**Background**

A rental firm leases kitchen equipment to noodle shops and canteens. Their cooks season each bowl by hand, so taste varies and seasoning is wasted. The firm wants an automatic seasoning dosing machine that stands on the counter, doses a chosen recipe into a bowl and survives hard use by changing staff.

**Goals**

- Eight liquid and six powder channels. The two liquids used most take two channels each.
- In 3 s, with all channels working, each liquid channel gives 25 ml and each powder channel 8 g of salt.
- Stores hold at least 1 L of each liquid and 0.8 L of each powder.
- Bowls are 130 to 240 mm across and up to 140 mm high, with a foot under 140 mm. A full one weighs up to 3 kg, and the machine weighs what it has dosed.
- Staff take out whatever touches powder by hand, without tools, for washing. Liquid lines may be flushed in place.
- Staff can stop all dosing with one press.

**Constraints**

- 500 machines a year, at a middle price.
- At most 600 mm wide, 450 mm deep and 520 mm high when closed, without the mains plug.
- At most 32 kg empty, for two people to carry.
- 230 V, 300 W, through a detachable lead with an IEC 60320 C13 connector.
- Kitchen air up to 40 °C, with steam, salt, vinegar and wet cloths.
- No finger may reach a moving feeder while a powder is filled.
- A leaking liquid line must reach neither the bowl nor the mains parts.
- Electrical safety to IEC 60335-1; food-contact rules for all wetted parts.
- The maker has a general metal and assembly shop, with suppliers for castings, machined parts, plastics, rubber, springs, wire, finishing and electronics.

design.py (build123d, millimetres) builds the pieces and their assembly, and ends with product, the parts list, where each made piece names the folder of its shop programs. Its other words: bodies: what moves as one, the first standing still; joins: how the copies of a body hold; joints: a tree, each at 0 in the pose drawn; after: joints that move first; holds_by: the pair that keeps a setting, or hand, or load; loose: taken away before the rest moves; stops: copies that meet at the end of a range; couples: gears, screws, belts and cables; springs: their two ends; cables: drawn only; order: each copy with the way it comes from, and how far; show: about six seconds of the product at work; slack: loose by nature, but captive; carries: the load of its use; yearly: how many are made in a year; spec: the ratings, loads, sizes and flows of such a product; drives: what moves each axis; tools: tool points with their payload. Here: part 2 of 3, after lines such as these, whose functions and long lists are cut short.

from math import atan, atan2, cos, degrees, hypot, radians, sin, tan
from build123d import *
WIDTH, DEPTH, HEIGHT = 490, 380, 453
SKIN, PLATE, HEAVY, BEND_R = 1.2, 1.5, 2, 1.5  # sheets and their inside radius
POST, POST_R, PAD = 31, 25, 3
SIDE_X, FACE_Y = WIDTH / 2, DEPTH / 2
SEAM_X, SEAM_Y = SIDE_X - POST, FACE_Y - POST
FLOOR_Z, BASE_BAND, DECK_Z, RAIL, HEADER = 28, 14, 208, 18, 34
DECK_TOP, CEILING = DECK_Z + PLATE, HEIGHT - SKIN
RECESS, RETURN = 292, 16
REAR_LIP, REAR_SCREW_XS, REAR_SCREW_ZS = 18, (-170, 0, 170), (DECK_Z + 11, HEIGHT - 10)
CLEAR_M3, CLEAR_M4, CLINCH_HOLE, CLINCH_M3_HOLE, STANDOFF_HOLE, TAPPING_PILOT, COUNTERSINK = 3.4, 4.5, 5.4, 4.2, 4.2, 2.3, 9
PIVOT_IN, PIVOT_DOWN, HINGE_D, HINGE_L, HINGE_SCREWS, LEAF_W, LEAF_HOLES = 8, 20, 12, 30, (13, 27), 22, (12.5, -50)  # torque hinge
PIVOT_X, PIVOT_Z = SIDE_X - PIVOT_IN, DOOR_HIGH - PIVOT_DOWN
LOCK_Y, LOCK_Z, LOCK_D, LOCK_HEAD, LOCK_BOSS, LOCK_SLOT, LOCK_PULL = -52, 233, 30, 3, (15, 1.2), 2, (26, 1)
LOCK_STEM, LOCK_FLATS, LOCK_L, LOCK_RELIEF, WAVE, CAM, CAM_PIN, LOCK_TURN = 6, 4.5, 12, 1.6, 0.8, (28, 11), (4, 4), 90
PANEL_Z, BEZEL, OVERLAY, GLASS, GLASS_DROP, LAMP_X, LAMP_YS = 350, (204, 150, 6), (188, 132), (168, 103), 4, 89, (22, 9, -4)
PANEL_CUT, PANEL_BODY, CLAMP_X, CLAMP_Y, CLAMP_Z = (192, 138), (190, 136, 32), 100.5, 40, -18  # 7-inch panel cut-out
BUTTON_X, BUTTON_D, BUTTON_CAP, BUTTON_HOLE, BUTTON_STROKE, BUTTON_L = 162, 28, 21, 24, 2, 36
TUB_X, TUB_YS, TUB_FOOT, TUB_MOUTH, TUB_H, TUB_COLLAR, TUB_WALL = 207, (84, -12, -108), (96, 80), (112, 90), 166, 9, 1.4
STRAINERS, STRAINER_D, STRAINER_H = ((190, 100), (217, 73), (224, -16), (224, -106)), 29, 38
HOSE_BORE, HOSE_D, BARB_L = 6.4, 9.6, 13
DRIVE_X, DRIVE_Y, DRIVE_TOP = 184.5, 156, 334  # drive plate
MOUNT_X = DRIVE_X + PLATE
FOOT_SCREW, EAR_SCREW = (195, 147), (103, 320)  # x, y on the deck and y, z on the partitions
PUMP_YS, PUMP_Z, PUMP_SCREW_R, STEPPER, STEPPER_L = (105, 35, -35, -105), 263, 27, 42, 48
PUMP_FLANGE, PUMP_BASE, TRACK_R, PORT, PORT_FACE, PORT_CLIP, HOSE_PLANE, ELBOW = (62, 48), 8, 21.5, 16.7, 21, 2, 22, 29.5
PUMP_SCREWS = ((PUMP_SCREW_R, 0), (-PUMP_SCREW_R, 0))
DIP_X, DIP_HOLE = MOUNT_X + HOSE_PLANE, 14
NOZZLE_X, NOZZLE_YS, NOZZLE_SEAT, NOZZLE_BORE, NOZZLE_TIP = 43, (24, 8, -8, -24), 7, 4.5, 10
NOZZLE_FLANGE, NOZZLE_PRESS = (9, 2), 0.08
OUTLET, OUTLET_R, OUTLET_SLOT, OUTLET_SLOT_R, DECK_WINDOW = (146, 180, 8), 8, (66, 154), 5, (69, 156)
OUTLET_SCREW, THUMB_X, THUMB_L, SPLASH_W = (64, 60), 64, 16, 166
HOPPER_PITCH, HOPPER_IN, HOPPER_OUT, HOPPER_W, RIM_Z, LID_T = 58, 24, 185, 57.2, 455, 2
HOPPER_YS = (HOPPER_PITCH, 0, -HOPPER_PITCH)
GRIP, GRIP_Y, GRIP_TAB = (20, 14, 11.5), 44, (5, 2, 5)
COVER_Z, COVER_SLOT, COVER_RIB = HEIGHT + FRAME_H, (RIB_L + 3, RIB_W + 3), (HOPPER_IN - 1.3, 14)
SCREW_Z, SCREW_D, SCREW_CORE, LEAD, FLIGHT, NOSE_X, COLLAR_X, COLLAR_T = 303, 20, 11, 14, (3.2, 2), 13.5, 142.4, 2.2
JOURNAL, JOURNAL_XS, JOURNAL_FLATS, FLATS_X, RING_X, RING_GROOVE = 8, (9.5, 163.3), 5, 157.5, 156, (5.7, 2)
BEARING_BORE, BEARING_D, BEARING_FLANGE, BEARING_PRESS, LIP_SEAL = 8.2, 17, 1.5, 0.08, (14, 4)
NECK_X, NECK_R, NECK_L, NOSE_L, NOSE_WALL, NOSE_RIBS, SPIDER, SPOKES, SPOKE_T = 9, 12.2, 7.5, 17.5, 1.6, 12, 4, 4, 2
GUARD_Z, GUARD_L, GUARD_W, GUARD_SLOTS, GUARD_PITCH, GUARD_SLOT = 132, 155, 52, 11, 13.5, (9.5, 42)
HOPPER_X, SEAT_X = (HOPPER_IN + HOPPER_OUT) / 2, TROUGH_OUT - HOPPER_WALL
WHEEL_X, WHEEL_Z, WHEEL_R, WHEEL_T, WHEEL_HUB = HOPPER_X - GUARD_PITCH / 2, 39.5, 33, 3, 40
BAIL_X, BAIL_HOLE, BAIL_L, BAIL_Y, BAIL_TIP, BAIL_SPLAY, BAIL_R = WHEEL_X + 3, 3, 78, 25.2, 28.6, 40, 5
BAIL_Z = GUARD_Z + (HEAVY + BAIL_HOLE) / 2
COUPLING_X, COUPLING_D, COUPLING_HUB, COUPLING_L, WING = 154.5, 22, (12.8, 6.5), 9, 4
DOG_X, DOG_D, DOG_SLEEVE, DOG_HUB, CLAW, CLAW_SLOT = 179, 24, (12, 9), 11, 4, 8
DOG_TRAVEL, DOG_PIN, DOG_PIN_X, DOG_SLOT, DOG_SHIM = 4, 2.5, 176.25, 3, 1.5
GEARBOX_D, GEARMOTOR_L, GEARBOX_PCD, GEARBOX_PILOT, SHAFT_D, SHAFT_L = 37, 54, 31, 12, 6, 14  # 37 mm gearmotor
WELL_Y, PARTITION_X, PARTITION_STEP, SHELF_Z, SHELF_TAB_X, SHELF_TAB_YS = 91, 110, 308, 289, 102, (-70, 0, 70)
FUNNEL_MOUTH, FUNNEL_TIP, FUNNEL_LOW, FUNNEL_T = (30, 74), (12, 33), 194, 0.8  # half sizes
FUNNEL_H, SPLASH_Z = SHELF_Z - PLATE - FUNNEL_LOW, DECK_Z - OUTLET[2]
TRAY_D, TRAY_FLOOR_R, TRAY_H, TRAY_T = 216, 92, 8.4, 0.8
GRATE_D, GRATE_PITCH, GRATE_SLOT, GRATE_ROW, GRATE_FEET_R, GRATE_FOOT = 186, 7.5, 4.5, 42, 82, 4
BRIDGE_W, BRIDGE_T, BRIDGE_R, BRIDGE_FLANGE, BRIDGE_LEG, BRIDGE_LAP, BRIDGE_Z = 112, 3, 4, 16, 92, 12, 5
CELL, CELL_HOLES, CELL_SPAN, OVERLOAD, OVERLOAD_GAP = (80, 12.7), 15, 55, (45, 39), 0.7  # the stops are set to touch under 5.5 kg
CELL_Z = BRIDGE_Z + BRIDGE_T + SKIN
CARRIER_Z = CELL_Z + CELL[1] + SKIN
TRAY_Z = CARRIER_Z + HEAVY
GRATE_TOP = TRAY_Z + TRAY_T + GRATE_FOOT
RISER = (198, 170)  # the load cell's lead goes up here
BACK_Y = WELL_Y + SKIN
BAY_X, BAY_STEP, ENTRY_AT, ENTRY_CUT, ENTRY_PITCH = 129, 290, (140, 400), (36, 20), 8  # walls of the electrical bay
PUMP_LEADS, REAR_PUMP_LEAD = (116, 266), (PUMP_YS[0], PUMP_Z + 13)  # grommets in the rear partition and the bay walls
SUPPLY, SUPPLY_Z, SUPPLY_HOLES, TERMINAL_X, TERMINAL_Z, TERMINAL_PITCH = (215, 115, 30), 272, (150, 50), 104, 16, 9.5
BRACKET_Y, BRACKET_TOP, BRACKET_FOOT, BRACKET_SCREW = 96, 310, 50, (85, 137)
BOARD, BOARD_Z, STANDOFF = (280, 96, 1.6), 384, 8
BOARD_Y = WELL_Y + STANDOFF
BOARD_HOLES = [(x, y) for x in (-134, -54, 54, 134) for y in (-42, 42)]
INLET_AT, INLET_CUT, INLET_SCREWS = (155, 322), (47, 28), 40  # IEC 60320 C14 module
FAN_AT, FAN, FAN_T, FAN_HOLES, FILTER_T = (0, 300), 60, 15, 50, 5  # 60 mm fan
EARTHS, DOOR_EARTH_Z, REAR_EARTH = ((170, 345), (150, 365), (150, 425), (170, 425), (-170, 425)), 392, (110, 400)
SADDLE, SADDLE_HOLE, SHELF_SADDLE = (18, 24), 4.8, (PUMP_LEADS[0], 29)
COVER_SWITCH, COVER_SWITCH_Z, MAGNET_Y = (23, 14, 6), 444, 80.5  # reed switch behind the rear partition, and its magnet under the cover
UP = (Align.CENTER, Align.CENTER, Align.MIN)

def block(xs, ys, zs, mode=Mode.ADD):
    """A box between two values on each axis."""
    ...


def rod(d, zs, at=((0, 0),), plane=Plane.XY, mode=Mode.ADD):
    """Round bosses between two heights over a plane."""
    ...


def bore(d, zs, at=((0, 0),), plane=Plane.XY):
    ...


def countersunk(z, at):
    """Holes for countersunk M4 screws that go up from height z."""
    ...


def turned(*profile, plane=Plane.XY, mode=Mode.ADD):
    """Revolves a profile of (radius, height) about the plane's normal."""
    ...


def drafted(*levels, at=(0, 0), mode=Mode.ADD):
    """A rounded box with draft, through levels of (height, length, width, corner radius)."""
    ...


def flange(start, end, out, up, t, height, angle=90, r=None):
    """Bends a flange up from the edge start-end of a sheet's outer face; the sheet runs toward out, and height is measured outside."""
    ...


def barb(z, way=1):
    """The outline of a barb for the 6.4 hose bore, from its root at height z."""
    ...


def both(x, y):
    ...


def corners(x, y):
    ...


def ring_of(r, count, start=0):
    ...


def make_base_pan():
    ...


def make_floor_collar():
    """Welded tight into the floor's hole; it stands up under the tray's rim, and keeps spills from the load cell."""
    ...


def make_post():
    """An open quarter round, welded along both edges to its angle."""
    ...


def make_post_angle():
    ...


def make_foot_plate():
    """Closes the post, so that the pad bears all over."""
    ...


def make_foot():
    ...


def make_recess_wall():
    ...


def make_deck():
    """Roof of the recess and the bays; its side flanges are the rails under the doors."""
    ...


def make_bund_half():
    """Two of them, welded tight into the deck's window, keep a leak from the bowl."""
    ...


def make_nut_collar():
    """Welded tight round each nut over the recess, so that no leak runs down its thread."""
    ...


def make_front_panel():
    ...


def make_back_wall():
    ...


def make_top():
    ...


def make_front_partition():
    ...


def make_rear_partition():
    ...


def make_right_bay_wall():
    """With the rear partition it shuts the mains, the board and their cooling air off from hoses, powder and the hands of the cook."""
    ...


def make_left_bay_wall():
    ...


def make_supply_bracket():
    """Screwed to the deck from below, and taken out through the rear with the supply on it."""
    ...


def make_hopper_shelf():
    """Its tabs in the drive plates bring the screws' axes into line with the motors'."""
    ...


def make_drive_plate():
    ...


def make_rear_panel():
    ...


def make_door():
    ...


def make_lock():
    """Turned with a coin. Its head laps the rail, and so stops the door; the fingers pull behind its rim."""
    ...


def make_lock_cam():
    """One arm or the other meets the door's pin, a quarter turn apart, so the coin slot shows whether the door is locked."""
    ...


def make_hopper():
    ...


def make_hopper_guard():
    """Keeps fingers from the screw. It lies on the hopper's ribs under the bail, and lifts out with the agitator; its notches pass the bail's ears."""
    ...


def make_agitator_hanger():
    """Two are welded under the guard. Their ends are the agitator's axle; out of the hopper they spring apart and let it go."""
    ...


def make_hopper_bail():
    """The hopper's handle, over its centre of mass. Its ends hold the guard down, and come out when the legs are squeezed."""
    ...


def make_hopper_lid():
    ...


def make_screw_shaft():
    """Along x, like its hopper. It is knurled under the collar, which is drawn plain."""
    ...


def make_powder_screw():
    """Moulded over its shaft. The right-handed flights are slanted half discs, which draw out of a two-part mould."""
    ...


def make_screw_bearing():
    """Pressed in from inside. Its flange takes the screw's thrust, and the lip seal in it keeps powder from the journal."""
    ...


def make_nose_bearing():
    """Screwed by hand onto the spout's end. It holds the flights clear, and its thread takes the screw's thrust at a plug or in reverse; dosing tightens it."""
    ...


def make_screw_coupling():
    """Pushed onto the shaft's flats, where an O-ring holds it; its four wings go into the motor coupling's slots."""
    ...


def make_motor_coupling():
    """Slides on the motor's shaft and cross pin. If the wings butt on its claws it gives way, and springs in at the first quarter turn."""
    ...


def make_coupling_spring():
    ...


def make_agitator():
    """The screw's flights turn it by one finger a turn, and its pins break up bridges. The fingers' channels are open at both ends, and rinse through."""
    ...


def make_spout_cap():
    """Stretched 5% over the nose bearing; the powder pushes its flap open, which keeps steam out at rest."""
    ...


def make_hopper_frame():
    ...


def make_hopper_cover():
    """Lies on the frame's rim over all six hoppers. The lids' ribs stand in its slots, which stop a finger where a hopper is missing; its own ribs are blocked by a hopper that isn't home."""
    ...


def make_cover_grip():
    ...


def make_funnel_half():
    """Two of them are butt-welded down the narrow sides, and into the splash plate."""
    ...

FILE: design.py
def make_splash_plate():
    """Takes the steam and the splashes. With two thumb screws undone, it comes down with the funnel for washing."""
    leans = [atan((mouth - tip) / FUNNEL_H) for tip, mouth in zip(FUNNEL_TIP, FUNNEL_MOUTH)]
    funnel = [2 * (tip + (SPLASH_Z - FUNNEL_LOW) * tan(lean) + FUNNEL_T / cos(lean)) for tip, lean in zip(FUNNEL_TIP, leans)]
    with BuildPart() as plate:
        with BuildSketch():
            RectangleRounded(OUTLET[0], SPLASH_W, OUTLET_R)
            RectangleRounded(*funnel, 2, mode=Mode.SUBTRACT)
        extrude(amount=-SKIN)
        bore(NOZZLE_SEAT + 1, (-SKIN, 0), nozzle_holes())
        bore(CLEAR_M4, (-SKIN, 0), both(THUMB_X, 0))
    return plate.part


# ---------------------------------------------------------------- liquid channel


def tub_level(z, inset=0):
    grow = z / (TUB_H - TUB_COLLAR)
    length, width = (a + (b - a) * grow - 2 * inset for a, b in zip(TUB_FOOT, TUB_MOUTH))
    return (z, length, width, 12 + (TUB_MOUTH[1] - TUB_FOOT[1]) / 2 * grow - inset)


def tub_room():
    with BuildPart() as room:
        drafted(tub_level(TUB_WALL, TUB_WALL), tub_level(TUB_H, TUB_WALL))
        fillet(room.edges().group_by(Axis.Z)[0], 4 - TUB_WALL)
    return room.part


def make_container():
    bead = TUB_H - TUB_COLLAR
    with BuildPart() as tub:
        drafted(tub_level(0), tub_level(bead))
        fillet(tub.edges().group_by(Axis.Z)[0], 4)
        drafted(tub_level(bead, -2.3), (bead + 1, *tub_level(bead, -2.3)[1:]))
        drafted((bead + 1, *tub_level(bead, -0.4)[1:]), (TUB_H, *tub_level(bead, -0.3)[1:]))
        for ledge in (1, 2):
            fillet(tub.faces().filter_by(Plane.XY).sort_by(Axis.Z)[ledge].inner_wires()[0].edges(), 0.4)
        add(tub_room(), mode=Mode.SUBTRACT)
    return tub.part


def nozzle_holes():
    return [p for y in NOZZLE_YS for p in both(NOZZLE_X, y)]


def outlet_blank():
    """The funnel's mouth passes through its slot, which is also the way to the hose ties."""
    with BuildPart() as plate:
        with BuildSketch():
            RectangleRounded(*OUTLET[:2], OUTLET_R)
            RectangleRounded(*OUTLET_SLOT, OUTLET_SLOT_R, mode=Mode.SUBTRACT)
        extrude(amount=-OUTLET[2])
    return plate.part


def make_outlet_plate():
    with BuildPart() as plate:
        add(outlet_blank())
        bore(NOZZLE_SEAT, (-OUTLET[2], 0), nozzle_holes())
        bore(CLEAR_M4, (-OUTLET[2], 0), both(THUMB_X, 0))
        countersunk(-OUTLET[2], both(*OUTLET_SCREW))
    return plate.part


def make_nozzle():
    """Its seat is knurled, and bites into the outlet plate."""
    seat, tip, r, root = (NOZZLE_SEAT + NOZZLE_PRESS) / 2, -OUTLET[2] - NOZZLE_TIP, NOZZLE_FLANGE[0] / 2, NOZZLE_FLANGE[1]
    with BuildPart() as nozzle:
        turned((0, tip), (2.8, tip), (3.2, tip + 2), (3.2, -OUTLET[2]), (seat, 1 - OUTLET[2]), (seat, 0), (r, 0), (r, root), *barb(root), (0, root + BARB_L))
        bore(NOZZLE_BORE, (tip, root + BARB_L))
    return nozzle.part


def hose(*points, radius):
    with BuildPart() as tube:
        with BuildLine() as route:
            FilletPolyline(*[Vector(p) - Vector(points[0]) for p in points], radius=radius)
        with BuildSketch(Plane((0, 0, 0), z_dir=Vector(points[1]) - Vector(points[0]))):
            Circle(HOSE_D / 2)
            Circle(HOSE_BORE / 2, mode=Mode.SUBTRACT)
        sweep(path=route.wire())
    return tube.part


def dip_route(k):
    x, y = STRAINERS[k]
    port_y, top = PUMP_YS[k] + PORT, FLOOR_Z + TUB_WALL + STRAINER_H
    return [(DIP_X, port_y, PUMP_Z - PORT_FACE - PORT_CLIP - 1), (DIP_X, port_y, DECK_Z - 14), (x, y, top + 26), (x, y, top + 1)]


def delivery_route(k):
    """It draws in under the motors, so that it stays between the partitions."""
    y, z = PUMP_YS[k] - PORT, PUMP_Z - ELBOW
    return [(DIP_X - 7, y, z), (168, y, z), (138, 0.6 * y, z), (NOZZLE_X, NOZZLE_YS[k], 262), (NOZZLE_X, NOZZLE_YS[k], DECK_Z + 3)]


def make_dip_tube(k):
    return hose(*dip_route(k), radius=60)


def make_delivery_hose(k):
    return hose(*delivery_route(k), radius=25)


# ---------------------------------------------------------------- scale


def make_scale_bridge():
    """A channel under the floor, from one recess wall to the other."""
    x, y = RECESS / 2 - BRIDGE_T - BRIDGE_R, BRIDGE_W / 2 - BRIDGE_T - BRIDGE_R
    run, leg = x - BRIDGE_T, BRIDGE_LEG / 2
    with BuildPart() as bridge:
        with BuildSketch():
            Rectangle(2 * x, BRIDGE_LEG)
            Rectangle(2 * run, 2 * y)
            SlotCenterToCenter(CELL_HOLES, 16, mode=Mode.SUBTRACT)
        extrude(amount=BRIDGE_T)
        for s in (1, -1):
            flange((s * x, -leg, 0), (s * x, leg, 0), (s, 0, 0), (0, 0, 1), BRIDGE_T, FLOOR_Z - PLATE - BRIDGE_Z, r=BRIDGE_R)
            flange((-run, s * y, 0), (run, s * y, 0), (0, s, 0), (0, 0, 1), BRIDGE_T, BRIDGE_FLANGE, r=BRIDGE_R)
        countersunk(0, [(CELL_SPAN + s * CELL_HOLES / 2, 0) for s in (1, -1)])
        bore(CLINCH_HOLE, (0, BRIDGE_T), corners(*OVERLOAD))
    return bridge.part


def make_cell_spacer():
    with BuildPart() as spacer:
        with BuildSketch():
            RectangleRounded(CELL[0] - CELL_SPAN, CELL[1], 1)
        extrude(amount=SKIN)
        bore(CLEAR_M4, (0, SKIN), both(CELL_HOLES / 2, 0))
    return spacer.part


def make_tray_carrier():
    """Its four tips centre the tray."""
    reach, arm = TRAY_FLOOR_R - 0.2, 12
    with BuildPart() as carrier:
        with BuildSketch():
            Circle(70)
            Rectangle(2 * reach, 2 * arm)
            Rectangle(2 * arm, 2 * reach)
        extrude(amount=HEAVY)
        for x, y in ((1, 0), (0, 1), (-1, 0), (0, -1)):
            flange((x * reach + y * arm, y * reach + x * arm, 0), (x * reach - y * arm, y * reach - x * arm, 0), (x, y, 0), (0, 0, 1), HEAVY, 12.5, 45)
        bore(4, (0, HEAVY), both(CELL_HOLES / 2, 0))  # M4 clinch studs
    return carrier.part


def tray_profile():
    """The tray's upper face as radius and height, before its corners are rounded."""
    knee = TRAY_FLOOR_R - TRAY_T * tan(radians(22.5))
    return [(0, TRAY_T), (knee, TRAY_T), (knee + TRAY_H - TRAY_T, TRAY_H), (TRAY_D / 2, TRAY_H)]


def make_tray():
    upper = tray_profile()
    lower = [(0, 0), (TRAY_FLOOR_R, 0), (TRAY_FLOOR_R + TRAY_H - TRAY_T, TRAY_H - TRAY_T), (TRAY_D / 2, TRAY_H - TRAY_T)]
    with BuildPart() as tray:
        with BuildSketch(Plane.XZ) as section:
            with BuildLine():
                Polyline(*lower, *reversed(upper), close=True)
            make_face()
            for point, r in ((upper[1], 4), (lower[1], 4 + TRAY_T), (upper[2], 4 + TRAY_T), (lower[2], 4)):
                fillet(section.vertices().sort_by_distance(point)[0], r)
        revolve(axis=Axis.Z)
    return tray.part


def make_grate():
    reach, feet = GRATE_D / 2 - 5, ring_of(GRATE_FEET_R, 4, 45)
    with BuildPart() as grate:
        with BuildSketch():
            Circle(GRATE_D / 2)
            for column in range(-11, 12):
                x = column * GRATE_PITCH
                room = (reach**2 - (abs(x) + GRATE_SLOT / 2) ** 2) ** 0.5
                if abs(abs(x) - feet[0][0]) < 6:
                    room = feet[0][1] - 5
                for row in range(-2, 3):
                    low, high = max((row - 0.5) * GRATE_ROW + 1.5, -room), min((row + 0.5) * GRATE_ROW - 1.5, room)
                    if high - low > 8:
                        with Locations((x, (low + high) / 2)):
                            SlotOverall(high - low, GRATE_SLOT, rotation=90, mode=Mode.SUBTRACT)
        extrude(amount=-SKIN)
        bore(3.1, (-SKIN, 0), feet)
    return grate.part


def make_controller_board():
    with BuildPart() as board:
        with BuildSketch():
            RectangleRounded(*BOARD[:2], 3)
        extrude(amount=BOARD[2])
        bore(3.2, (0, BOARD[2]), BOARD_HOLES)
    return board.part


# ---------------------------------------------------------------- bought units


def make_pump_motor():
    with BuildPart() as motor:
        for low, high, corner in ((-STEPPER_L, 9 - STEPPER_L, 4), (9 - STEPPER_L, -9, 6), (-9, 0, 4)):
            with BuildSketch(Plane.XY.offset(low)) as square:
                Rectangle(STEPPER, STEPPER)
                chamfer(square.vertices(), corner)
            extrude(amount=high - low)
        rod(22, (0, 2))
        bore(5.1, (6 - STEPPER_L, 2))
        block((-7, 7), (10, 16), (-STEPPER_L - 5, -STEPPER_L))  # keyed four-pin socket
    return motor.part


def make_pump_base():
    with BuildPart() as base:
        with BuildSketch():
            SlotOverall(*PUMP_FLANGE)
        extrude(amount=PUMP_BASE)
        chamfer(base.edges().group_by(Axis.Z)[-1], 1)
        bore(22, (0, 2))
        bore(6, (0, PUMP_BASE))
        bore(CLEAR_M3, (0, PUMP_BASE), PUMP_SCREWS)
    return base.part


def make_pump_cover():
    top = 2 * HOSE_PLANE - PUMP_BASE
    with BuildPart() as cover:
        with BuildSketch(Plane.XY.offset(PUMP_BASE)):
            Circle(TRACK_R + 2.5)
            Rectangle(2 * TRACK_R + 5, PORT_FACE, align=(Align.CENTER, Align.MAX))
        extrude(amount=top - PUMP_BASE)
        block((-TRACK_R, TRACK_R), (-2 * TRACK_R, -PORT_FACE), (PUMP_BASE, top), Mode.SUBTRACT)
        fillet([e for e in cover.edges().group_by(Axis.Z)[-1] if e.center().Y > 1 - PORT_FACE], 4)
        with BuildSketch(Plane.XY.offset(PUMP_BASE)):
            Circle(TRACK_R)
            Rectangle(2 * TRACK_R, PORT_FACE, align=(Align.CENTER, Align.MAX))
        extrude(amount=top - PUMP_BASE - 2.5, mode=Mode.SUBTRACT)
    return cover.part


def make_pump_hose():  # drawn round, also where the rollers pinch it
    with BuildPart() as tube:
        with BuildLine(Plane.XY.offset(HOSE_PLANE)) as route:
            Line((PORT, -PORT_FACE), (PORT, 0))
            ThreePointArc((PORT, 0), (0, PORT), (-PORT, 0))
            Line((-PORT, 0), (-PORT, -PORT_FACE))
        with BuildSketch(Plane((PORT, -PORT_FACE, HOSE_PLANE), z_dir=(0, 1, 0))):
            Circle(HOSE_D / 2)
            Circle(HOSE_BORE / 2, mode=Mode.SUBTRACT)
        sweep(path=route.wire())
    return tube.part


def make_pump_ports():
    """The clip with the straight suction barb and the delivery elbow."""
    suction, delivery = (Plane((x, 0, HOSE_PLANE), z_dir=(0, -1, 0)) for x in (PORT, -PORT))
    outward, root = Plane((-PORT, -ELBOW, HOSE_PLANE), z_dir=(0, 0, -1)), PORT_FACE + PORT_CLIP
    with BuildPart() as ports:
        block((-TRACK_R - 2.5, TRACK_R + 2.5), (-PORT_FACE - PORT_CLIP, -PORT_FACE), (PUMP_BASE, 2 * HOSE_PLANE - PUMP_BASE - 4))
        turned((0, PORT_FACE - 8), (3.3, PORT_FACE - 8), *barb(root), (0, root + BARB_L), plane=suction)
        turned((0, PORT_FACE - 8), (3.3, PORT_FACE - 8), (3.3, PORT_FACE), (5, PORT_FACE), (5, ELBOW + 4.8), (0, ELBOW + 4.8), plane=delivery)
        turned((0, 0), (4.5, 0), (4.5, 6), *barb(6), (0, 6 + BARB_L), plane=outward)
        bore(4.8, (0, root + BARB_L), plane=suction)
        bore(5, (0, ELBOW + 3), plane=delivery)
        bore(4.8, (0, 6 + BARB_L), plane=outward)
    return ports.part


def make_pump_rotor():
    with BuildPart() as rotor:
        rod(5, (6.5 - STEPPER_L, HOSE_PLANE + 11))
        for s in (1, -1):
            rod(34, (HOSE_PLANE + s * 8.5, HOSE_PLANE + s * 10.5))
        rod(12, (HOSE_PLANE - 8, HOSE_PLANE + 8), ring_of(12.3, 3, 90))
        rod(4, (HOSE_PLANE - 11, HOSE_PLANE + 11), ring_of(12.3, 3, 90))
    return rotor.part


def make_gearmotor():
    r = GEARBOX_D / 2
    with BuildPart() as motor:
        turned((0, -3), (GEARBOX_PILOT / 2, -3), (GEARBOX_PILOT / 2, 0), (r, 0), (r, 24), (17.5, 24), (17.5, GEARMOTOR_L - 3), (16, GEARMOTOR_L - 2), (5, GEARMOTOR_L - 2), (5, GEARMOTOR_L), (0, GEARMOTOR_L))
        bore(SHAFT_D + 0.1, (-3, 12))
        bore(3, (0, 6), ring_of(GEARBOX_PCD / 2, 6, 30))
        block((-4, 4), (15, 22), (GEARMOTOR_L - 11, GEARMOTOR_L - 5))  # keyed two-pin socket
    return motor.part


def make_gearmotor_shaft():
    with BuildPart() as shaft:
        rod(SHAFT_D - 0.04, (-SHAFT_L, 11.9))
        bore(DOG_PIN, (-SHAFT_D, SHAFT_D), [(0, DOG_PIN_X - MOUNT_X)], Plane.XZ)
    return shaft.part


def make_strainer():
    r = STRAINER_D / 2
    with BuildPart() as cage:
        turned((0, 0), (r - 1, 0), (r - 1, STRAINER_H - 8), (r, STRAINER_H - 8), (r, STRAINER_H - 2), (r - 2, STRAINER_H), *barb(STRAINER_H), (0, STRAINER_H + BARB_L))
        bore(STRAINER_D - 5, (2, STRAINER_H - 4))
        bore(4.8, (2, STRAINER_H + BARB_L))
        for low in (3.5, 17):
            block((-r, r), (-8, 8), (low, low + 12), Mode.SUBTRACT)
            block((-8, 8), (-r, r), (low, low + 12), Mode.SUBTRACT)
    return cage.part


def make_strainer_mesh():
    r = STRAINER_D / 2 - 2.5
    with BuildPart() as mesh:
        rod(2 * r, (2, STRAINER_H - 6))
        bore(2 * r - 0.8, (2, STRAINER_H - 6))
        for low in (5, 20):  # the mesh's openings
            block((-r, r), (-3, 3), (low, low + 5), Mode.SUBTRACT)
    return mesh.part


def make_grommet(hole, sheet=PLATE):
    with BuildPart() as grommet:
        r = DIP_HOLE / 2
        turned((hole / 2, -1.5), (r + 0.7, -1.5), (r + 0.7, 0), (r, 0), (r, sheet), (r + 2, sheet), (r + 2, sheet + 1.5), (hole / 2, sheet + 1.5))
    return grommet.part


def make_cable_entry():  # its membranes close on each lead, and are drawn as open holes
    with BuildPart() as entry:
        for low, high, out in ((-SKIN - 1.5, -SKIN, 0.7), (-SKIN, 0, 0), (0, 2.5, 2.5)):
            with BuildSketch(Plane.XY.offset(low)):
                RectangleRounded(ENTRY_CUT[0] + 2 * out, ENTRY_CUT[1] + 2 * out, 3 + out)
                with GridLocations(ENTRY_PITCH, ENTRY_PITCH, 4, 2):
                    Circle(2.4, mode=Mode.SUBTRACT)
            extrude(amount=high - low)
    return entry.part


def make_hinge_mount():
    with BuildPart() as mount:
        with BuildSketch():
            with Locations((0, -HINGE_SCREWS[1] / 2)):
                SlotCenterToCenter(HINGE_SCREWS[1], HINGE_D, rotation=90)
        extrude(amount=HEAVY)
        bore(CLEAR_M3, (0, HEAVY), [(0, -down) for down in HINGE_SCREWS])
        rod(HINGE_D / 2, (HEAVY, HINGE_L))
    return mount.part


def make_hinge_leaf():
    """It reaches down between the door's returns, and its slots take up the error in the distance between the posts."""
    face, half = PIVOT_IN - SKIN, (HINGE_L - HEAVY) / 2 - 0.1
    with BuildPart() as leaf:
        rod(HINGE_D, (-half, half))
        block((face - HEAVY, face), (LEAF_HOLES[1] - 6, LEAF_HOLES[0] + 6), (-LEAF_W / 2, LEAF_W / 2))
        bore(HINGE_D / 2 + 0.04, (-half, half))
        with BuildSketch(Plane.YZ.offset(face)):
            with Locations(*[(y, 0) for y in LEAF_HOLES]):
                SlotCenterToCenter(3, 5.8, rotation=90)
        extrude(amount=-HEAVY, mode=Mode.SUBTRACT)
    return leaf.part


def make_load_cell():
    length, side = CELL
    with BuildPart() as cell:
        block(((CELL_SPAN - length) / 2, (CELL_SPAN + length) / 2), (-side / 2, side / 2), (0, side))
        bore(10.5, (-side, side), [(CELL_SPAN / 2 + s * 4.5, side / 2) for s in (1, -1)], Plane.XZ)
        bore(4.2, (0, side), both(CELL_HOLES / 2, 0))  # M5 holes, which the M4 studs pass; their thread is left out
        bore(4, (0, side), [(CELL_SPAN + s * CELL_HOLES / 2, 0) for s in (1, -1)])
    return cell.part


def make_touch_panel():
    (length, width, proud), (body_x, body_y, deep) = BEZEL, PANEL_BODY
    with BuildPart() as case:
        drafted((0, length, width, 3), (proud, length - 1, width - 1, 2.5))
        fillet(case.edges().group_by(Axis.Z)[-1], 2)
        drafted((proud - 0.5, *OVERLAY, 1), (proud, *OVERLAY, 1), mode=Mode.SUBTRACT)
        drafted((proud - 0.5, GLASS[0] + 2, GLASS[1] + 2, 2), (proud, GLASS[0] + 2, GLASS[1] + 2, 2), at=(0, -GLASS_DROP))
        with Locations((0, -GLASS_DROP, proud - 3.5)):
            Box(*GLASS, 3.5, align=UP, mode=Mode.SUBTRACT)
            Box(GLASS[0] + 6, GLASS[1] + 6, 2, align=UP, mode=Mode.SUBTRACT)
        rod(2, (proud - 0.5, proud + 0.2), [(LAMP_X, y) for y in LAMP_YS])
        # Case with the clamps' slots and the socket
        block((-body_x / 2, body_x / 2), (-body_y / 2, body_y / 2), (-deep, 0))
        for x, y in corners(body_x / 2, CLAMP_Y):
            block((x - 3.2, x + 3.2), (y - 4.1, y + 4.1), (CLAMP_Z - 4, CLAMP_Z + 0.2), Mode.SUBTRACT)
        block((45, 75), (-56, -44), (-deep - 6, -deep))
    return case.part


def make_panel_overlay():
    with BuildPart() as overlay:
        with BuildSketch():
            RectangleRounded(*OVERLAY, 1)
            with Locations((0, -GLASS_DROP)):
                RectangleRounded(GLASS[0] + 2, GLASS[1] + 2, 2, mode=Mode.SUBTRACT)
        extrude(amount=-0.5)
        bore(2, (-0.5, 0), [(LAMP_X, y) for y in LAMP_YS])
    return overlay.part


def make_display():
    with BuildPart() as glass:
        Box(GLASS[0] + 3, GLASS[1] + 3, 2, align=UP)
    return glass.part


def make_panel_clamp():
    side = PANEL_BODY[0] / 2 - CLAMP_X
    with BuildPart() as clamp:
        block((side, 4.5), (-5, 5), (-4, 4))
        block((side - 3, side), (-4, 4), (-4, 0))
        bore(4, (-4, 4))
    return clamp.part


def make_button():
    r = BUTTON_D / 2
    with BuildPart() as button:
        turned((0, -22), (BUTTON_HOLE / 2, -22), (BUTTON_HOLE / 2, 0), (r, 0), (r, 2.5), (r - 1.5, 4), (0, 4))
        bore(BUTTON_CAP + 0.4, (-6 - BUTTON_STROKE, 4))
        block((-8, 8), (-5, 5), (-BUTTON_L, -22))  # switch with a two-pin socket
    return button.part


def make_button_cap():
    with BuildPart() as cap:
        rod(BUTTON_CAP, (-6, 8))
        fillet(cap.edges().sort_by(Axis.Z)[-1], 1)
    return cap.part


def make_power_supply():
    length, width, high = SUPPLY
    with BuildPart() as supply:
        Box(length, width, high, align=UP)
        block((-length / 2, 12 - TERMINAL_X), (2 - width / 2, width / 2 - 2), (8, high), Mode.SUBTRACT)
        # Terminal strip under its clip-on cover, with a way in for each wire
        block((-TERMINAL_X - 3, 11 - TERMINAL_X), (-45, 45), (8, 26))
        bore(4.5, (-length / 2, -TERMINAL_X), [(k * TERMINAL_PITCH, TERMINAL_Z) for k in range(-4, 5)], Plane.YZ)
        with BuildSketch(Plane.XY.offset(high)):
            with Locations((55, 10)):
                for r in (14, 21, 28):
                    Circle(42 - r)
                    Circle(38 - r, mode=Mode.SUBTRACT)
                Rectangle(60, 4, mode=Mode.SUBTRACT)
        extrude(amount=-1, mode=Mode.SUBTRACT)
        bore(4, (0, 6), corners(SUPPLY_HOLES[0] / 2, SUPPLY_HOLES[1] / 2))
    return supply.part


def make_mains_inlet():
    length, width = INLET_CUT
    with BuildPart() as inlet:
        with BuildSketch():
            RectangleRounded(length + 8, INLET_SCREWS + 9, 5)
        extrude(amount=3)
        drafted((-36, length - 0.6, width - 0.6, 1.5), (0, length - 0.6, width - 0.6, 1.5))
        block((-21, -4.5), (-12.2, 12.2), (-14, 3), Mode.SUBTRACT)  # IEC 60320 C14
        for x, y in ((-14.5, -7), (-14.5, 7), (-10.5, 0)):
            block((x - 2, x + 2), (y - 1, y + 1), (-14, 0))
        block((-2, 6), (-12, 12), (3, 4))  # fuse drawer
        block((9, 21), (-9, 9), (3, 6))  # rocker
        for x in (-12, 0, 12):
            block((x - 3.5, x + 3.5), (-2, 2), (-42, -36))  # sleeved tabs
        bore(CLEAR_M3, (0, 3), both(0, INLET_SCREWS / 2))
    return inlet.part


def make_fan():
    with BuildPart() as fan:
        with BuildSketch():
            RectangleRounded(FAN, FAN, 4)
            Circle(FAN / 2 - 1.5, mode=Mode.SUBTRACT)
        extrude(amount=FAN_T)
        rod(26, (0, 2))
        block((-FAN / 2, FAN / 2), (-1.5, 1.5), (0, 2))
        block((-1.5, 1.5), (-FAN / 2, FAN / 2), (0, 2))
        rod(8, (2, 10))
        bore(CLEAR_M3, (0, FAN_T), corners(FAN_HOLES / 2, FAN_HOLES / 2))
    return fan.part


def make_fan_rotor():
    with BuildPart() as rotor:
        rod(26, (2.5, FAN_T - 0.5))
        with PolarLocations(19.5, 7):
            with Locations((0, 0, 8.5)):
                Box(15, 13, 1, rotation=(40, 0, 0))
        bore(8.1, (2.5, 10.1))
    return rotor.part


def make_fan_filter():  # the mat behind its bars is left out
    with BuildPart() as frame:
        with BuildSketch():
            RectangleRounded(FAN, FAN, 4)
            Circle(FAN / 2 - 2, mode=Mode.SUBTRACT)
            for turn in (0, 90):
                Rectangle(FAN - 2, 2, rotation=turn)
        extrude(amount=FILTER_T)
        bore(CLEAR_M3, (0, FILTER_T), corners(FAN_HOLES / 2, FAN_HOLES / 2))
    return frame.part


def make_cover_switch():  # its magnet has the same case
    with BuildPart() as case:
        with BuildSketch():
            RectangleRounded(*COVER_SWITCH[:2], 2)
        extrude(amount=COVER_SWITCH[2])
    return case.part


def make_ring_terminal():
    with BuildPart() as lug:
        rod(8.5, (0, 0.8))
        block((-2, 2), (0, 9), (0, 0.8))
        block((-2, 2), (8, 16), (0, 4))
        bore(4.3, (0, 0.8))
    return lug.part


def make_saddle():
    width, high = SADDLE
    with BuildPart() as saddle:
        block((-2.5, 2.5), (-width / 2 - 1.5, width / 2 + 1.5), (0, high + 3))
        block((-2.5, 2.5), (-width / 2, width / 2), (1.5, high + 1.5), Mode.SUBTRACT)
        block((-2.5, 2.5), (-0.4, 0.4), (high, high + 3), Mode.SUBTRACT)
        turned((0, 0), (2.3, 0), (2.3, -PLATE), (2.8, -PLATE), (1.8, -5), (0, -5))
        block((-3, 3), (-0.9, 0.9), (-5, 0), Mode.SUBTRACT)
    return saddle.part


def make_hose_tie():
    r = HOSE_D / 2
    with BuildPart() as tie:
        rod(HOSE_D + 1.8, (0, 2.5))
        block((r + 0.3, r + 4), (-2.2, 2.2), (-0.8, 3.3))
        bore(HOSE_D, (0, 2.5))
    return tie.part


def make_lip_seal():
    r, lip, width = LIP_SEAL[0] / 2, JOURNAL / 2, LIP_SEAL[1]
    with BuildPart() as seal:
        turned((r, 0), (r, width), (lip + 0.6, width), (lip, 1), (lip + 0.3, 0.3), (lip + 1, 0.3), (lip + 1.2, width - 1.2), (r - 1, width - 1.2), (r - 1, 0))
    return seal.part


def make_gland():
    with BuildPart() as gland:
        with BuildSketch():
            RegularPolygon(7.5, 6, major_radius=False)
        extrude(amount=3.5)
        turned((1.6, -8), (6, -8), (6, 5.5), (8.4, 5.5), (8.4, 16), (6, 22), (1.6, 22))
        bore(3.2, (-8, 22))
    return gland.part


# ---------------------------------------------------------------- standard parts


def key_socket(flats, top, deep):
    with BuildSketch(Plane.XY.offset(top)) as socket:
        RegularPolygon(flats / 2, 6, major_radius=False)
    extrude(socket.sketch, -deep, mode=Mode.SUBTRACT)


def shank(d, length):
    return [(0, -length), (0.38 * d, -length), (d / 2, 0.12 * d - length), (d / 2, 0)]


def make_button_screw(d, length):
    with BuildPart() as screw:
        turned(*shank(d, length), (0.95 * d, 0), (0.95 * d, 0.08 * d), (0.86 * d, 0.22 * d), (0.39 * d, 0.55 * d), (0, 0.55 * d))
        key_socket({3: 2, 4: 2.5}[d], 0.55 * d, 0.35 * d)
    return screw.part


def make_round_rivet(d, length):
    with BuildPart() as rivet:
        with BuildSketch(Plane.XZ):
            with BuildLine():
                Polyline((0, 0.6 * d), (0, -length), (d / 2, -length), (d / 2, 0), (0.87 * d, 0))
                TangentArc((0, 0.6 * d), (0.87 * d, 0), tangent=(1, 0))
            make_face()
        revolve(axis=Axis.Z)
    return rivet.part


def make_cap_screw(length):
    with BuildPart() as screw:
        turned(*shank(4, length), (3.5, 0), (3.5, 3.6), (3.15, 4), (0, 4))
        key_socket(3, 4, 2.2)
    return screw.part


def make_countersunk_screw(length):
    with BuildPart() as screw:
        turned(*shank(4, length)[:-1], (2, -2.48), (4.48, 0), (0, 0))
        key_socket(2.5, 0, 1.8)
    return screw.part


def make_set_screw(length):
    with BuildPart() as screw:
        turned(*shank(4, length), (0, 0))
        key_socket(2, 0, 2.3)
    return screw.part


def make_tapping_screw(length):
    with BuildPart() as screw:
        turned((0, -length), (0.3, -length), (1.45, 2.3 - length), (1.45, 0), (2.75, 0), (2.75, 1.4), (1.8, 2.4), (0, 2.4))
        block((-1.4, 1.4), (-0.3, 0.3), (1.2, 2.4), Mode.SUBTRACT)
        block((-0.3, 0.3), (-1.4, 1.4), (1.2, 2.4), Mode.SUBTRACT)
    return screw.part


def make_thumb_screw():
    with BuildPart() as screw:
        turned(*shank(4, THUMB_L), (4, 0), (4, 6), (8, 6), (8, 9.5), (0, 9.5))
    return screw.part


def make_nut(d, flats, high, collar=0):
    with BuildPart() as nut:
        with BuildSketch():
            RegularPolygon(flats / 2, 6, major_radius=False)
        extrude(amount=high)
        if collar:
            rod(flats - 0.5, (high, high + collar))
        bore(d, (0, high + collar))
    return nut.part


def make_flange_nut():
    with BuildPart() as nut:
        add(make_nut(4, 7, 4.6))
        turned((2, 0), (5, 0), (5, 0.8), (2, 2))
    return nut.part


def make_ring(inside, outside, high):
    with BuildPart() as ring:
        rod(outside, (0, high))
        bore(inside, (0, high))
    return ring.part


def make_clinch_nut(d, hole, body, high):
    with BuildPart() as nut:
        turned((d / 2, -0.9), (hole / 2, -0.9), (hole / 2, 0), (body / 2, 0), (body / 2, high), (d / 2, high))
    return nut.part

def make_pin(d, length):
    with BuildPart() as pin:
        rod(d, (0, length))
        chamfer(pin.edges().filter_by(GeomType.CIRCLE), d / 10)
    return pin.part


def make_clinch_stud():
    with BuildPart() as stud:
        turned((0, 0), (2, 0), (2, 17.5), (1.55, 18), (0, 18))
    return stud.part


def make_weld_stud(foot):
    with BuildPart() as stud:
        turned((0, 0), (foot / 2, 0), (foot / 2, 1), (2, 1), (2, 7.5), (1.55, 8), (0, 8))
    return stud.part


def make_weld_pin():
    with BuildPart() as pin:
        rod(CAM_PIN[0], (0, CAM_PIN[1]))
    return pin.part


def make_o_ring():
    with BuildPart() as ring:
        Torus(3.5, 0.75)
    return ring.part


# ---------------------------------------------------------------- places

X, Y, Z = Vector(1, 0, 0), Vector(0, 1, 0), Vector(0, 0, 1)


def facing(point, way):
    """A place whose z points along way, and whose y points up if it can."""
    return Plane(point, X if way.Z else Z.cross(way), way).location


def twice(*places):
    """The places on the left side, then on the right."""
    return [Rot(Z=turn) * place for turn in (180, 0) for place in places]


PUMPS = twice(*[facing((MOUNT_X, y, PUMP_Z), X) for y in PUMP_YS])
HOPPERS = twice(*[Pos(0, y, SCREW_Z) for y in HOPPER_YS])
GEARMOTORS = [h * facing((MOUNT_X, 0, 0), X) for h in HOPPERS]
WHEELS = [h * facing((WHEEL_X, 0, WHEEL_Z), Y) * Rot(Z=-90) for h in HOPPERS]
BAILS = [h * Pos(BAIL_X, 0, BAIL_Z) for h in HOPPERS]
POSTS = [Pos(i * (SIDE_X - POST_R), j * (FACE_Y - POST_R), PAD) * Rot(Z=90 * k) for k, (i, j) in enumerate(((1, 1), (-1, 1), (-1, -1), (1, -1)))]
PIVOTS = twice(*[facing((PIVOT_X, s * SEAM_Y, PIVOT_Z), Y * -s) for s in (1, -1)])
LEAVES = [p * Pos(Z=(HINGE_L + HEAVY) / 2) * Rot(Y=180 * (k % 2)) for k, p in enumerate(PIVOTS)]
HINGE_STUDS = [p * Pos(PIVOT_IN - SKIN, y) * Rot(Y=-90) for p in LEAVES for y in LEAF_HOLES]
HINGE_HOLES = [p * Pos(Y=-down) for p in PIVOTS for down in HINGE_SCREWS]
LOCKS = twice(facing((SIDE_X, LOCK_Y, LOCK_Z), X))
PANEL = facing((0, -FACE_Y, PANEL_Z), -Y)
CLAMPS = [PANEL * Pos(x, y, CLAMP_Z) * Rot(Z=180 * (x < 0)) for x, y in corners(CLAMP_X, CLAMP_Y)]
RED, GREEN = PANEL * Pos(-BUTTON_X, 0), PANEL * Pos(BUTTON_X, 0)
STRAINER_PLACES = twice(*[Pos(x, y, FLOOR_Z + TUB_WALL) for x, y in STRAINERS])
GRATE_FEET = [Pos(x, y, GRATE_TOP) for x, y in ring_of(GRATE_FEET_R, 4, 45)]
SUPPLY_PLACE, BOARD_PLACE = facing((0, BRACKET_Y + PLATE, SUPPLY_Z), Y), facing((0, BOARD_Y, BOARD_Z), Y)
INLET_PLACE, FAN_PLACE = facing((INLET_AT[0], FACE_Y + SKIN, INLET_AT[1]), Y), facing((FAN_AT[0], FACE_Y - FAN_T, FAN_AT[1]), Y)
STUDS = [*[facing((x, BACK_Y, z), Y) * Rot(Z=180) for x, z in EARTHS], facing((REAR_EARTH[0], FACE_Y, REAR_EARTH[1]), -Y) * Rot(Z=180),
         *twice(facing((SIDE_X - SKIN, 0, DOOR_EARTH_Z), -X) * Rot(Z=180))]
SADDLES = [*twice(*[facing((DRIVE_X, s * EAR_SCREW[0], ENTRY_AT[1]), X) for s in (1, -1)]),
           *[facing((s * SHELF_SADDLE[0], SHELF_SADDLE[1], SHELF_Z - PLATE), -Z) * Rot(Z=90) for s in (-1, 1)]]
NOZZLES = twice(*[Pos(NOZZLE_X, y, DECK_Z) for y in NOZZLE_YS])
FLIP = Rot(X=180)

if __name__ == "__main__":
    post, angle, foot, wall, drive_plate, door, lock, cam = make_post(), make_post_angle(), make_foot(), make_recess_wall(), make_drive_plate(), make_door(), make_lock(), make_lock_cam()
    hopper, lid, screw, screw_coupling, motor_coupling = make_hopper(), make_hopper_lid(), make_powder_screw(), make_screw_coupling(), make_motor_coupling()
    screw_shaft, bearing, nose, hanger, bail, spring = make_screw_shaft(), make_screw_bearing(), make_nose_bearing(), make_agitator_hanger(), make_hopper_bail(), make_coupling_spring()
    agitator, spout_cap, funnel_half, container, nozzle, spacer = make_agitator(), make_spout_cap(), make_funnel_half(), make_container(), make_nozzle(), make_cell_spacer()
    pump_motor, pump_base, pump_cover, pump_hose, pump_ports, pump_rotor = make_pump_motor(), make_pump_base(), make_pump_cover(), make_pump_hose(), make_pump_ports(), make_pump_rotor()
    gearmotor, shaft, strainer, mesh, grommet, clamp = make_gearmotor(), make_gearmotor_shaft(), make_strainer(), make_strainer_mesh(), make_grommet(HOSE_D + 0.2), make_panel_clamp()
    dips, deliveries = [make_dip_tube(k) for k in range(4)], [make_delivery_hose(k) for k in range(4)]
    button, button_cap, button_nut, lug, earth_stud = make_button(), make_button_cap(), make_nut(BUTTON_HOLE, 28, 5), make_ring_terminal(), make_weld_stud(7)
    m3x6, m3x10, m3x12, m3x25 = (make_button_screw(3, length) for length in (6, 10, 12, 25))
    m4x6, m4_countersunk, hinge_mount, hinge_leaf = make_button_screw(4, 6), make_countersunk_screw(12), make_hinge_mount(), make_hinge_leaf()
    tapper, clamp_screw, thumb_screw = make_tapping_screw(9.5), make_cap_screw(25), make_thumb_screw()
    overload_screw, cross_pin, o_ring, clinch, clinch_stud = make_set_screw(16), make_pin(DOG_PIN, DOG_SLEEVE[0]), make_o_ring(), make_clinch_nut(4, CLINCH_HOLE, 7.9, 2), make_clinch_stud()
    m3_nut, m4_nut, thin_nut, lock_nut = make_nut(3, 5.5, 2.4), make_nut(4, 7, 3.2), make_nut(4, 7, 2), make_nut(4, 7, 3.2, 1.8)
    standoff, washer, wave_washer, rivet = make_ring(3, STANDOFF_HOLE, STANDOFF), make_ring(4.3, 9, 0.8), make_ring(6.4, 12, 0.5), make_round_rivet(3, GRATE_FOOT)
    seal, guard, saddle, hose_tie, m3_clinch, m3_lock_nut = make_lip_seal(), make_hopper_guard(), make_saddle(), make_hose_tie(), make_clinch_nut(3, CLINCH_M3_HOLE, 6.3, 1.5), make_nut(3, 5.5, 2.4, 1.6)
    earth_washer, shim, stop_pin, hinge_stud, flange_nut = make_ring(4.3, 9, 0.5), make_ring(GEARBOX_PILOT + 0.2, 18, DOG_SHIM), make_weld_pin(), make_weld_stud(5.5), make_flange_nut()
    foot_plate, bund_half, entry, bundle_grommet, lead_grommet = make_foot_plate(), make_bund_half(), make_cable_entry(), make_grommet(HOSE_D + 0.2, SKIN), make_grommet(4, SKIN)
    nut_collar, cover_switch = make_nut_collar(), make_cover_switch()
    cam_z, cam_stop = -SKIN - WAVE - HEAVY, (CAM[1] + CAM_PIN[0]) / 2
    assembly = Compound(children=[
        Pos(Z=FLOOR_Z) * make_base_pan(),  # Base pan-1
        Pos(Z=FLOOR_Z) * make_floor_collar(),  # Floor collar-1
        *[p * post for p in POSTS],  # Post
        *[p * angle for p in POSTS],  # Post angle
        *[p * foot_plate for p in POSTS],  # Foot plate
        *[p * foot for p in POSTS],  # Foot
        *[p * wall for p in twice(Pos(RECESS / 2, 0, FLOOR_Z))],  # Recess wall
        Pos(Z=DECK_Z) * make_deck(),  # Deck-1
        *[p * bund_half for p in twice(Pos(Z=DECK_Z))],  # Bund half
        Pos(Y=-FACE_Y) * make_front_panel(),  # Front panel-1
        Pos(Y=FACE_Y) * Rot(Z=180) * make_back_wall(),  # Back wall-1
        Pos(Z=HEIGHT) * make_top(),  # Top-1
        Pos(Y=-WELL_Y) * Rot(Z=180) * make_front_partition(),  # Front partition-1
        Pos(Y=WELL_Y) * make_rear_partition(),  # Rear partition-1
        make_left_bay_wall(),  # Left bay wall-1
        make_right_bay_wall(),  # Right bay wall-1
        *[facing((s * DRIVE_X, *ENTRY_AT), X * s) * entry for s in (-1, 1)],  # Cable entry
        *[facing((s * PUMP_LEADS[0], WELL_Y, PUMP_LEADS[1]), Y) * bundle_grommet for s in (-1, 1)],  # Partition grommet
        *[facing((s * (BAY_X - SKIN), *REAR_PUMP_LEAD), X * s) * lead_grommet for s in (-1, 1)],  # Bay grommet
        Pos(Z=SHELF_Z) * make_hopper_shelf(),  # Hopper shelf-1
        Pos(Y=FACE_Y) * make_rear_panel(),  # Rear panel-1
        *[facing((x, FACE_Y - t, z), -Y) * clinch for z, t in zip(REAR_SCREW_ZS, (PLATE, SKIN)) for x in REAR_SCREW_XS],  # Rear nut
        *[facing((x, FACE_Y + SKIN, z), Y) * m4x6 for z in REAR_SCREW_ZS for x in REAR_SCREW_XS],  # Rear screw
        *[p * door for p in twice(Pos(X=SIDE_X))],  # Door
        *[p * hinge_mount for p in PIVOTS],  # Hinge mount
        *[p * hinge_leaf for p in LEAVES],  # Hinge leaf
        *[p * Pos(Z=-SKIN) * FLIP * m3_clinch for p in HINGE_HOLES],  # Pivot nut
        *[p * Pos(Z=HEAVY) * m3x6 for p in HINGE_HOLES],  # Pivot screw
        *[p * hinge_stud for p in HINGE_STUDS],  # Hinge stud
        *[p * Pos(Z=HEAVY) * flange_nut for p in HINGE_STUDS],  # Hinge nut
        *[p * Pos(cam_stop, cam_stop, -SKIN) * FLIP * stop_pin for p in LOCKS],  # Cam stop
        *[p * lock for p in LOCKS],  # Lock
        *[p * Pos(Z=-SKIN - WAVE) * wave_washer for p in LOCKS],  # Wave washer
        *[p * Pos(Z=cam_z) * cam for p in LOCKS],  # Lock cam
        *[p * Pos(Z=cam_z) * FLIP * washer for p in LOCKS],  # Lock washer
        *[p * Pos(Z=cam_z - 0.8) * FLIP * lock_nut for p in LOCKS],  # Lock nut
        *[p * drive_plate for p in twice(Pos(X=DRIVE_X))],  # Drive plate
        *[p * clinch for p in twice(*[Pos(FOOT_SCREW[0], s * FOOT_SCREW[1], DECK_TOP + PLATE) for s in (1, -1)])],  # Deck nut
        *[p * m4x6 for p in twice(*[facing((FOOT_SCREW[0], s * FOOT_SCREW[1], DECK_Z), -Z) for s in (1, -1)])],  # Deck screw
        *[p * clinch for p in twice(*[facing((DRIVE_X - SKIN, s * EAR_SCREW[0], EAR_SCREW[1]), -X) for s in (1, -1)])],  # Ear nut
        *[p * m4x6 for p in twice(*[facing((MOUNT_X, s * EAR_SCREW[0], EAR_SCREW[1]), X) for s in (1, -1)])],  # Ear screw
        *[p * pump_motor for p in PUMPS],  # Pump motor
        *[p * pump_base for p in PUMPS],  # Pump base
        *[p * pump_cover for p in PUMPS],  # Pump cover
        *[p * pump_hose for p in PUMPS],  # Pump hose
        *[p * pump_ports for p in PUMPS],  # Pump ports
        *[p * pump_rotor for p in PUMPS],  # Pump rotor
        *[p * Pos(x, y, -PLATE) * FLIP * m3_clinch for p in PUMPS for x, y in PUMP_SCREWS],  # Pump nut
        *[p * Pos(x, y, PUMP_BASE) * m3x12 for p in PUMPS for x, y in PUMP_SCREWS],  # Pump screw
        *[p * container for p in twice(*[Pos(TUB_X, y, FLOOR_Z) for y in TUB_YS])],  # Container
        *[p * strainer for p in STRAINER_PLACES],  # Strainer
        *[p * mesh for p in STRAINER_PLACES],  # Strainer mesh
        *[p * grommet for p in twice(*[Pos(DIP_X, y + PORT, DECK_Z) for y in PUMP_YS])],  # Hose grommet
        *[p * dips[0] for p in twice(Pos(dip_route(0)[0]))],  # Dip tube A
        *[p * dips[1] for p in twice(Pos(dip_route(1)[0]))],  # Dip tube B
        *[p * dips[2] for p in twice(Pos(dip_route(2)[0]))],  # Dip tube C
        *[p * dips[3] for p in twice(Pos(dip_route(3)[0]))],  # Dip tube D
        *[p * deliveries[0] for p in twice(Pos(delivery_route(0)[0]))],  # Delivery hose A
        *[p * deliveries[1] for p in twice(Pos(delivery_route(1)[0]))],  # Delivery hose B
        *[p * deliveries[2] for p in twice(Pos(delivery_route(2)[0]))],  # Delivery hose C
        *[p * deliveries[3] for p in twice(Pos(delivery_route(3)[0]))],  # Delivery hose D
        Pos(Z=DECK_Z) * make_outlet_plate(),  # Outlet plate-1
        *[p * nozzle for p in NOZZLES],  # Nozzle
        *[p * Pos(Z=5) * hose_tie for p in NOZZLES],  # Nozzle tie
        *[p * Pos(-PORT, -ELBOW, HOSE_PLANE - 11.5) * hose_tie for p in PUMPS],  # Pump tie
        *[Pos(x, y, DECK_TOP) * clinch for x, y in both(THUMB_X, 0) + both(*OUTLET_SCREW)],  # Outlet nut
        *[Pos(x, y, DECK_TOP) * nut_collar for x, y in both(THUMB_X, 0) + both(*OUTLET_SCREW)],  # Nut collar
        *[facing((x, y, SPLASH_Z), -Z) * m4_countersunk for x, y in both(*OUTLET_SCREW)],  # Outlet screw
        Pos(Z=SPLASH_Z) * make_splash_plate(),  # Splash plate-1
        *[p * thumb_screw for p in twice(facing((THUMB_X, 0, SPLASH_Z - SKIN), -Z))],  # Thumb screw
        *[p * gearmotor for p in GEARMOTORS],  # Gearmotor
        *[p * shaft for p in GEARMOTORS],  # Gearmotor shaft
        *[p * Pos(x, y, -PLATE) * FLIP * m3x6 for p in GEARMOTORS for x, y in ring_of(GEARBOX_PCD / 2, 3, 90)],  # Gearmotor screw
        *[h * facing((DOG_X, 0, 0), -X) * motor_coupling for h in HOPPERS],  # Motor coupling
        *[h * Pos(DOG_PIN_X, 0, -DOG_SLEEVE[0] / 2) * cross_pin for h in HOPPERS],  # Cross pin
        *[h * facing((DRIVE_X - DOG_SHIM, 0, 0), -X) * spring for h in HOPPERS],  # Coupling spring
        *[h * facing((DRIVE_X, 0, 0), -X) * shim for h in HOPPERS],  # Spring shim
        *[h * hopper for h in HOPPERS],  # Hopper
        *[h * Pos(HOPPER_X, 0, RIM_Z - SCREW_Z) * lid for h in HOPPERS],  # Hopper lid
        *[h * Pos(HOPPER_X, 0, GUARD_Z) * guard for h in HOPPERS],  # Hopper guard
        *[h * facing((WHEEL_X, 0, WHEEL_Z), X * s) * hanger for h in HOPPERS for s in (1, -1)],  # Agitator hanger
        *[p * bail for p in BAILS],  # Hopper bail
        *[h * screw for h in HOPPERS],  # Powder screw
        *[h * screw_shaft for h in HOPPERS],  # Screw shaft
        *[h * facing((SEAT_X, 0, 0), X) * bearing for h in HOPPERS],  # Screw bearing
        *[h * facing((SEAT_X - BEARING_FLANGE, 0, 0), X) * seal for h in HOPPERS],  # Screw seal
        *[h * facing((RING_X, 0, 0), X) * o_ring for h in HOPPERS],  # Coupling ring
        *[h * facing((COUPLING_X, 0, 0), X) * screw_coupling for h in HOPPERS],  # Screw coupling
        *[h * facing((NECK_X, 0, 0), X) * nose for h in HOPPERS],  # Nose bearing
        *[h * facing((NECK_X, 0, 0), X) * spout_cap for h in HOPPERS],  # Spout cap
        *[p * agitator for p in WHEELS],  # Agitator
        *[p * funnel_half for p in twice(Pos(Z=FUNNEL_LOW))],  # Funnel half
        Pos(Z=HEIGHT) * make_hopper_frame(),  # Hopper frame-1
        Pos(Z=COVER_Z) * make_hopper_cover(),  # Hopper cover-1
        facing((0, MAGNET_Y, COVER_Z - COVER_SWITCH[1] / 2), Y) * cover_switch,  # Cover magnet-1
        Pos(0, GRIP_Y, COVER_Z) * make_cover_grip(),  # Cover grip-1
        Pos(0, GRIP_Y - 1, COVER_Z + LID_T) * tapper,  # Grip screw-1
        Pos(Z=BRIDGE_Z) * make_scale_bridge(),  # Scale bridge-1
        *[p * spacer for p in (Pos(CELL_SPAN, 0, CELL_Z - SKIN), Pos(Z=CARRIER_Z - SKIN))],  # Cell spacer
        Pos(Z=CELL_Z) * make_load_cell(),  # Load cell-1
        *[facing((CELL_SPAN + x, y, BRIDGE_Z), -Z) * m4_countersunk for x, y in both(CELL_HOLES / 2, 0)],  # Cell screw
        Pos(Z=CARRIER_Z) * make_tray_carrier(),  # Tray carrier-1
        *[facing((x, y, TRAY_Z), -Z) * clinch_stud for x, y in both(CELL_HOLES / 2, 0)],  # Carrier stud
        *[facing((x, y, CELL_Z), -Z) * thin_nut for x, y in both(CELL_HOLES / 2, 0)],  # Carrier nut
        *[Pos(x, y, BRIDGE_Z + BRIDGE_T) * clinch for x, y in corners(*OVERLOAD)],  # Overload nut
        *[facing((x, y, CARRIER_Z - OVERLOAD_GAP - 16), -Z) * overload_screw for x, y in corners(*OVERLOAD)],  # Overload screw
        *[Pos(x, y, BRIDGE_Z + BRIDGE_T + 2) * thin_nut for x, y in corners(*OVERLOAD)],  # Jam nut
        Pos(Z=TRAY_Z) * make_tray(),  # Tray-1
        Pos(Z=GRATE_TOP) * make_grate(),  # Grate-1
        *[p * rivet for p in GRATE_FEET],  # Grate foot
        Pos(*RISER, FLOOR_Z) * make_gland(),  # Gland-1
        Pos(*RISER, FLOOR_Z - PLATE) * FLIP * make_nut(12, 15, 4),  # Gland nut-1
        Pos(*RISER, DECK_Z) * make_grommet(4),  # Lead grommet-1
        PANEL * make_touch_panel(),  # Touch panel-1
        PANEL * Pos(Z=BEZEL[2]) * make_panel_overlay(),  # Panel overlay-1
        PANEL * Pos(0, -GLASS_DROP, BEZEL[2] - 3.5) * make_display(),  # Display-1
        *[p * clamp for p in CLAMPS],  # Panel clamp
        *[p * Pos(Z=-SKIN - 25 - CLAMP_Z) * FLIP * clamp_screw for p in CLAMPS],  # Clamp screw
        RED * button,  # Stop button-1
        RED * button_cap,  # Stop cap-1
        GREEN * button,  # Start button-1
        GREEN * button_cap,  # Start cap-1
        *[p * Pos(Z=-SKIN) * FLIP * button_nut for p in (RED, GREEN)],  # Button nut
        SUPPLY_PLACE * make_power_supply(),  # Power supply-1
        *[SUPPLY_PLACE * Pos(x / 2, y / 2, -PLATE) * FLIP * m4x6 for x, y in corners(*SUPPLY_HOLES)],  # Supply screw
        Pos(Y=BRACKET_Y) * make_supply_bracket(),  # Supply bracket-1
        *[Pos(s * BRACKET_SCREW[0], BRACKET_SCREW[1], DECK_TOP + PLATE) * clinch for s in (1, -1)],  # Bracket nut
        *[facing((s * BRACKET_SCREW[0], BRACKET_SCREW[1], DECK_Z), -Z) * m4x6 for s in (1, -1)],  # Bracket screw
        *[p * saddle for p in SADDLES],  # Wire saddle
        facing((0, BACK_Y, COVER_SWITCH_Z), Y) * cover_switch,  # Cover switch-1
        BOARD_PLACE * make_controller_board(),  # Controller board-1
        *[BOARD_PLACE * Pos(x, y, -STANDOFF) * standoff for x, y in BOARD_HOLES],  # Standoff
        *[BOARD_PLACE * Pos(x, y, BOARD[2]) * m3x6 for x, y in BOARD_HOLES],  # Board screw
        INLET_PLACE * make_mains_inlet(),  # Mains inlet-1
        *[INLET_PLACE * Pos(x, y, 3) * m3x10 for x, y in both(0, INLET_SCREWS / 2)],  # Inlet screw
        *[INLET_PLACE * Pos(x, y, -SKIN) * FLIP * m3_lock_nut for x, y in both(0, INLET_SCREWS / 2)],  # Inlet nut
        FAN_PLACE * make_fan(),  # Fan-1
        FAN_PLACE * make_fan_rotor(),  # Fan rotor-1
        FAN_PLACE * Pos(Z=FAN_T + SKIN) * make_fan_filter(),  # Fan filter-1
        *[FAN_PLACE * Pos(x / 2, y / 2, FAN_T + SKIN + FILTER_T) * m3x25 for x, y in corners(FAN_HOLES, FAN_HOLES)],  # Fan screw
        *[FAN_PLACE * Pos(x / 2, y / 2) * FLIP * m3_nut for x, y in corners(FAN_HOLES, FAN_HOLES)],  # Fan nut
        *[p * earth_stud for p in STUDS],  # Earth stud
        *[p * Pos(Z=1) * lug for p in STUDS],  # Earth lug
        *[p * Pos(Z=1.8) * earth_washer for p in STUDS],  # Earth washer
        *[p * Pos(Z=2.3) * m4_nut for p in STUDS],  # Earth nut
    ])


# ---------------------------------------------------------------- product


def of(name, *numbers):
    return [f"{name}-{n}" for n in numbers]


def every(name, count):
    return of(name, *range(1, count + 1))


def batch(name, n, size):
    """The copies that belong to the n-th unit, when each unit has size of them."""
    return of(name, *range((n - 1) * size + 1, n * size + 1))


def point(place, x=0, y=0, z=0):
    return [round(v, 3) for v in (place * Pos(x, y, z)).position]


def axis(place):
    return [round(v, 3) for v in Plane(place).z_dir]


def made(name, material, finish, **words):
    return {name: {"folder": name.lower().replace(" ", "_"), "material": material, "finish": finish, **words}}


def bought(name, what, finish="stainless steel", **words):
    return {name: {"bought": what, "finish": finish, **words}}


def thread(d, pitch, zs, at=((0, 0),), male=False):
    return [{"male": male, "d": d, "pitch": pitch, "from": [x, y, zs[0]], "to": [x, y, zs[1]]} for x, y in at]


def put(copies, way=None, travel=30, **words):
    step = {"put": [copies] if isinstance(copies, str) else copies, **words}
    return {**step, "from": list(way), "travel": travel} if way else step


def group(name, *steps):
    return {"group": name, "steps": list(steps)}


def lead(d, colour, *points, last="frame"):
    """A cable along straight runs, with a bend of four diameters' radius at each corner."""
    points = [Vector(p) for p in points]
    ways = [(b - a).normalized() for a, b in zip(points, points[1:])]
    stations = [(points[0], ways[0])]
    for corner, before, after in zip(points[1:], ways, ways[1:]):
        reach = 4 * d * tan(radians(before.get_angle(after) / 2))
        stations += [(corner - before * reach, before), (corner + after * reach, after)]
    through = [["frame", [round(v, 1) for v in p], [round(v, 3) for v in way]] for p, way in stations + [(points[-1], ways[-1])]]
    through[-1][0] = last
    return {"d": d, "finish": f"{colour} rubber", "through": through}


def into(plug, lane, high=6):
    """The last run of a lead: from its lane behind the board into a socket of that height."""
    return [(-plug[0], lane, BOARD_Z + plug[1]), (-plug[0], BOARD_Y + BOARD[2] + high, BOARD_Z + plug[1])]
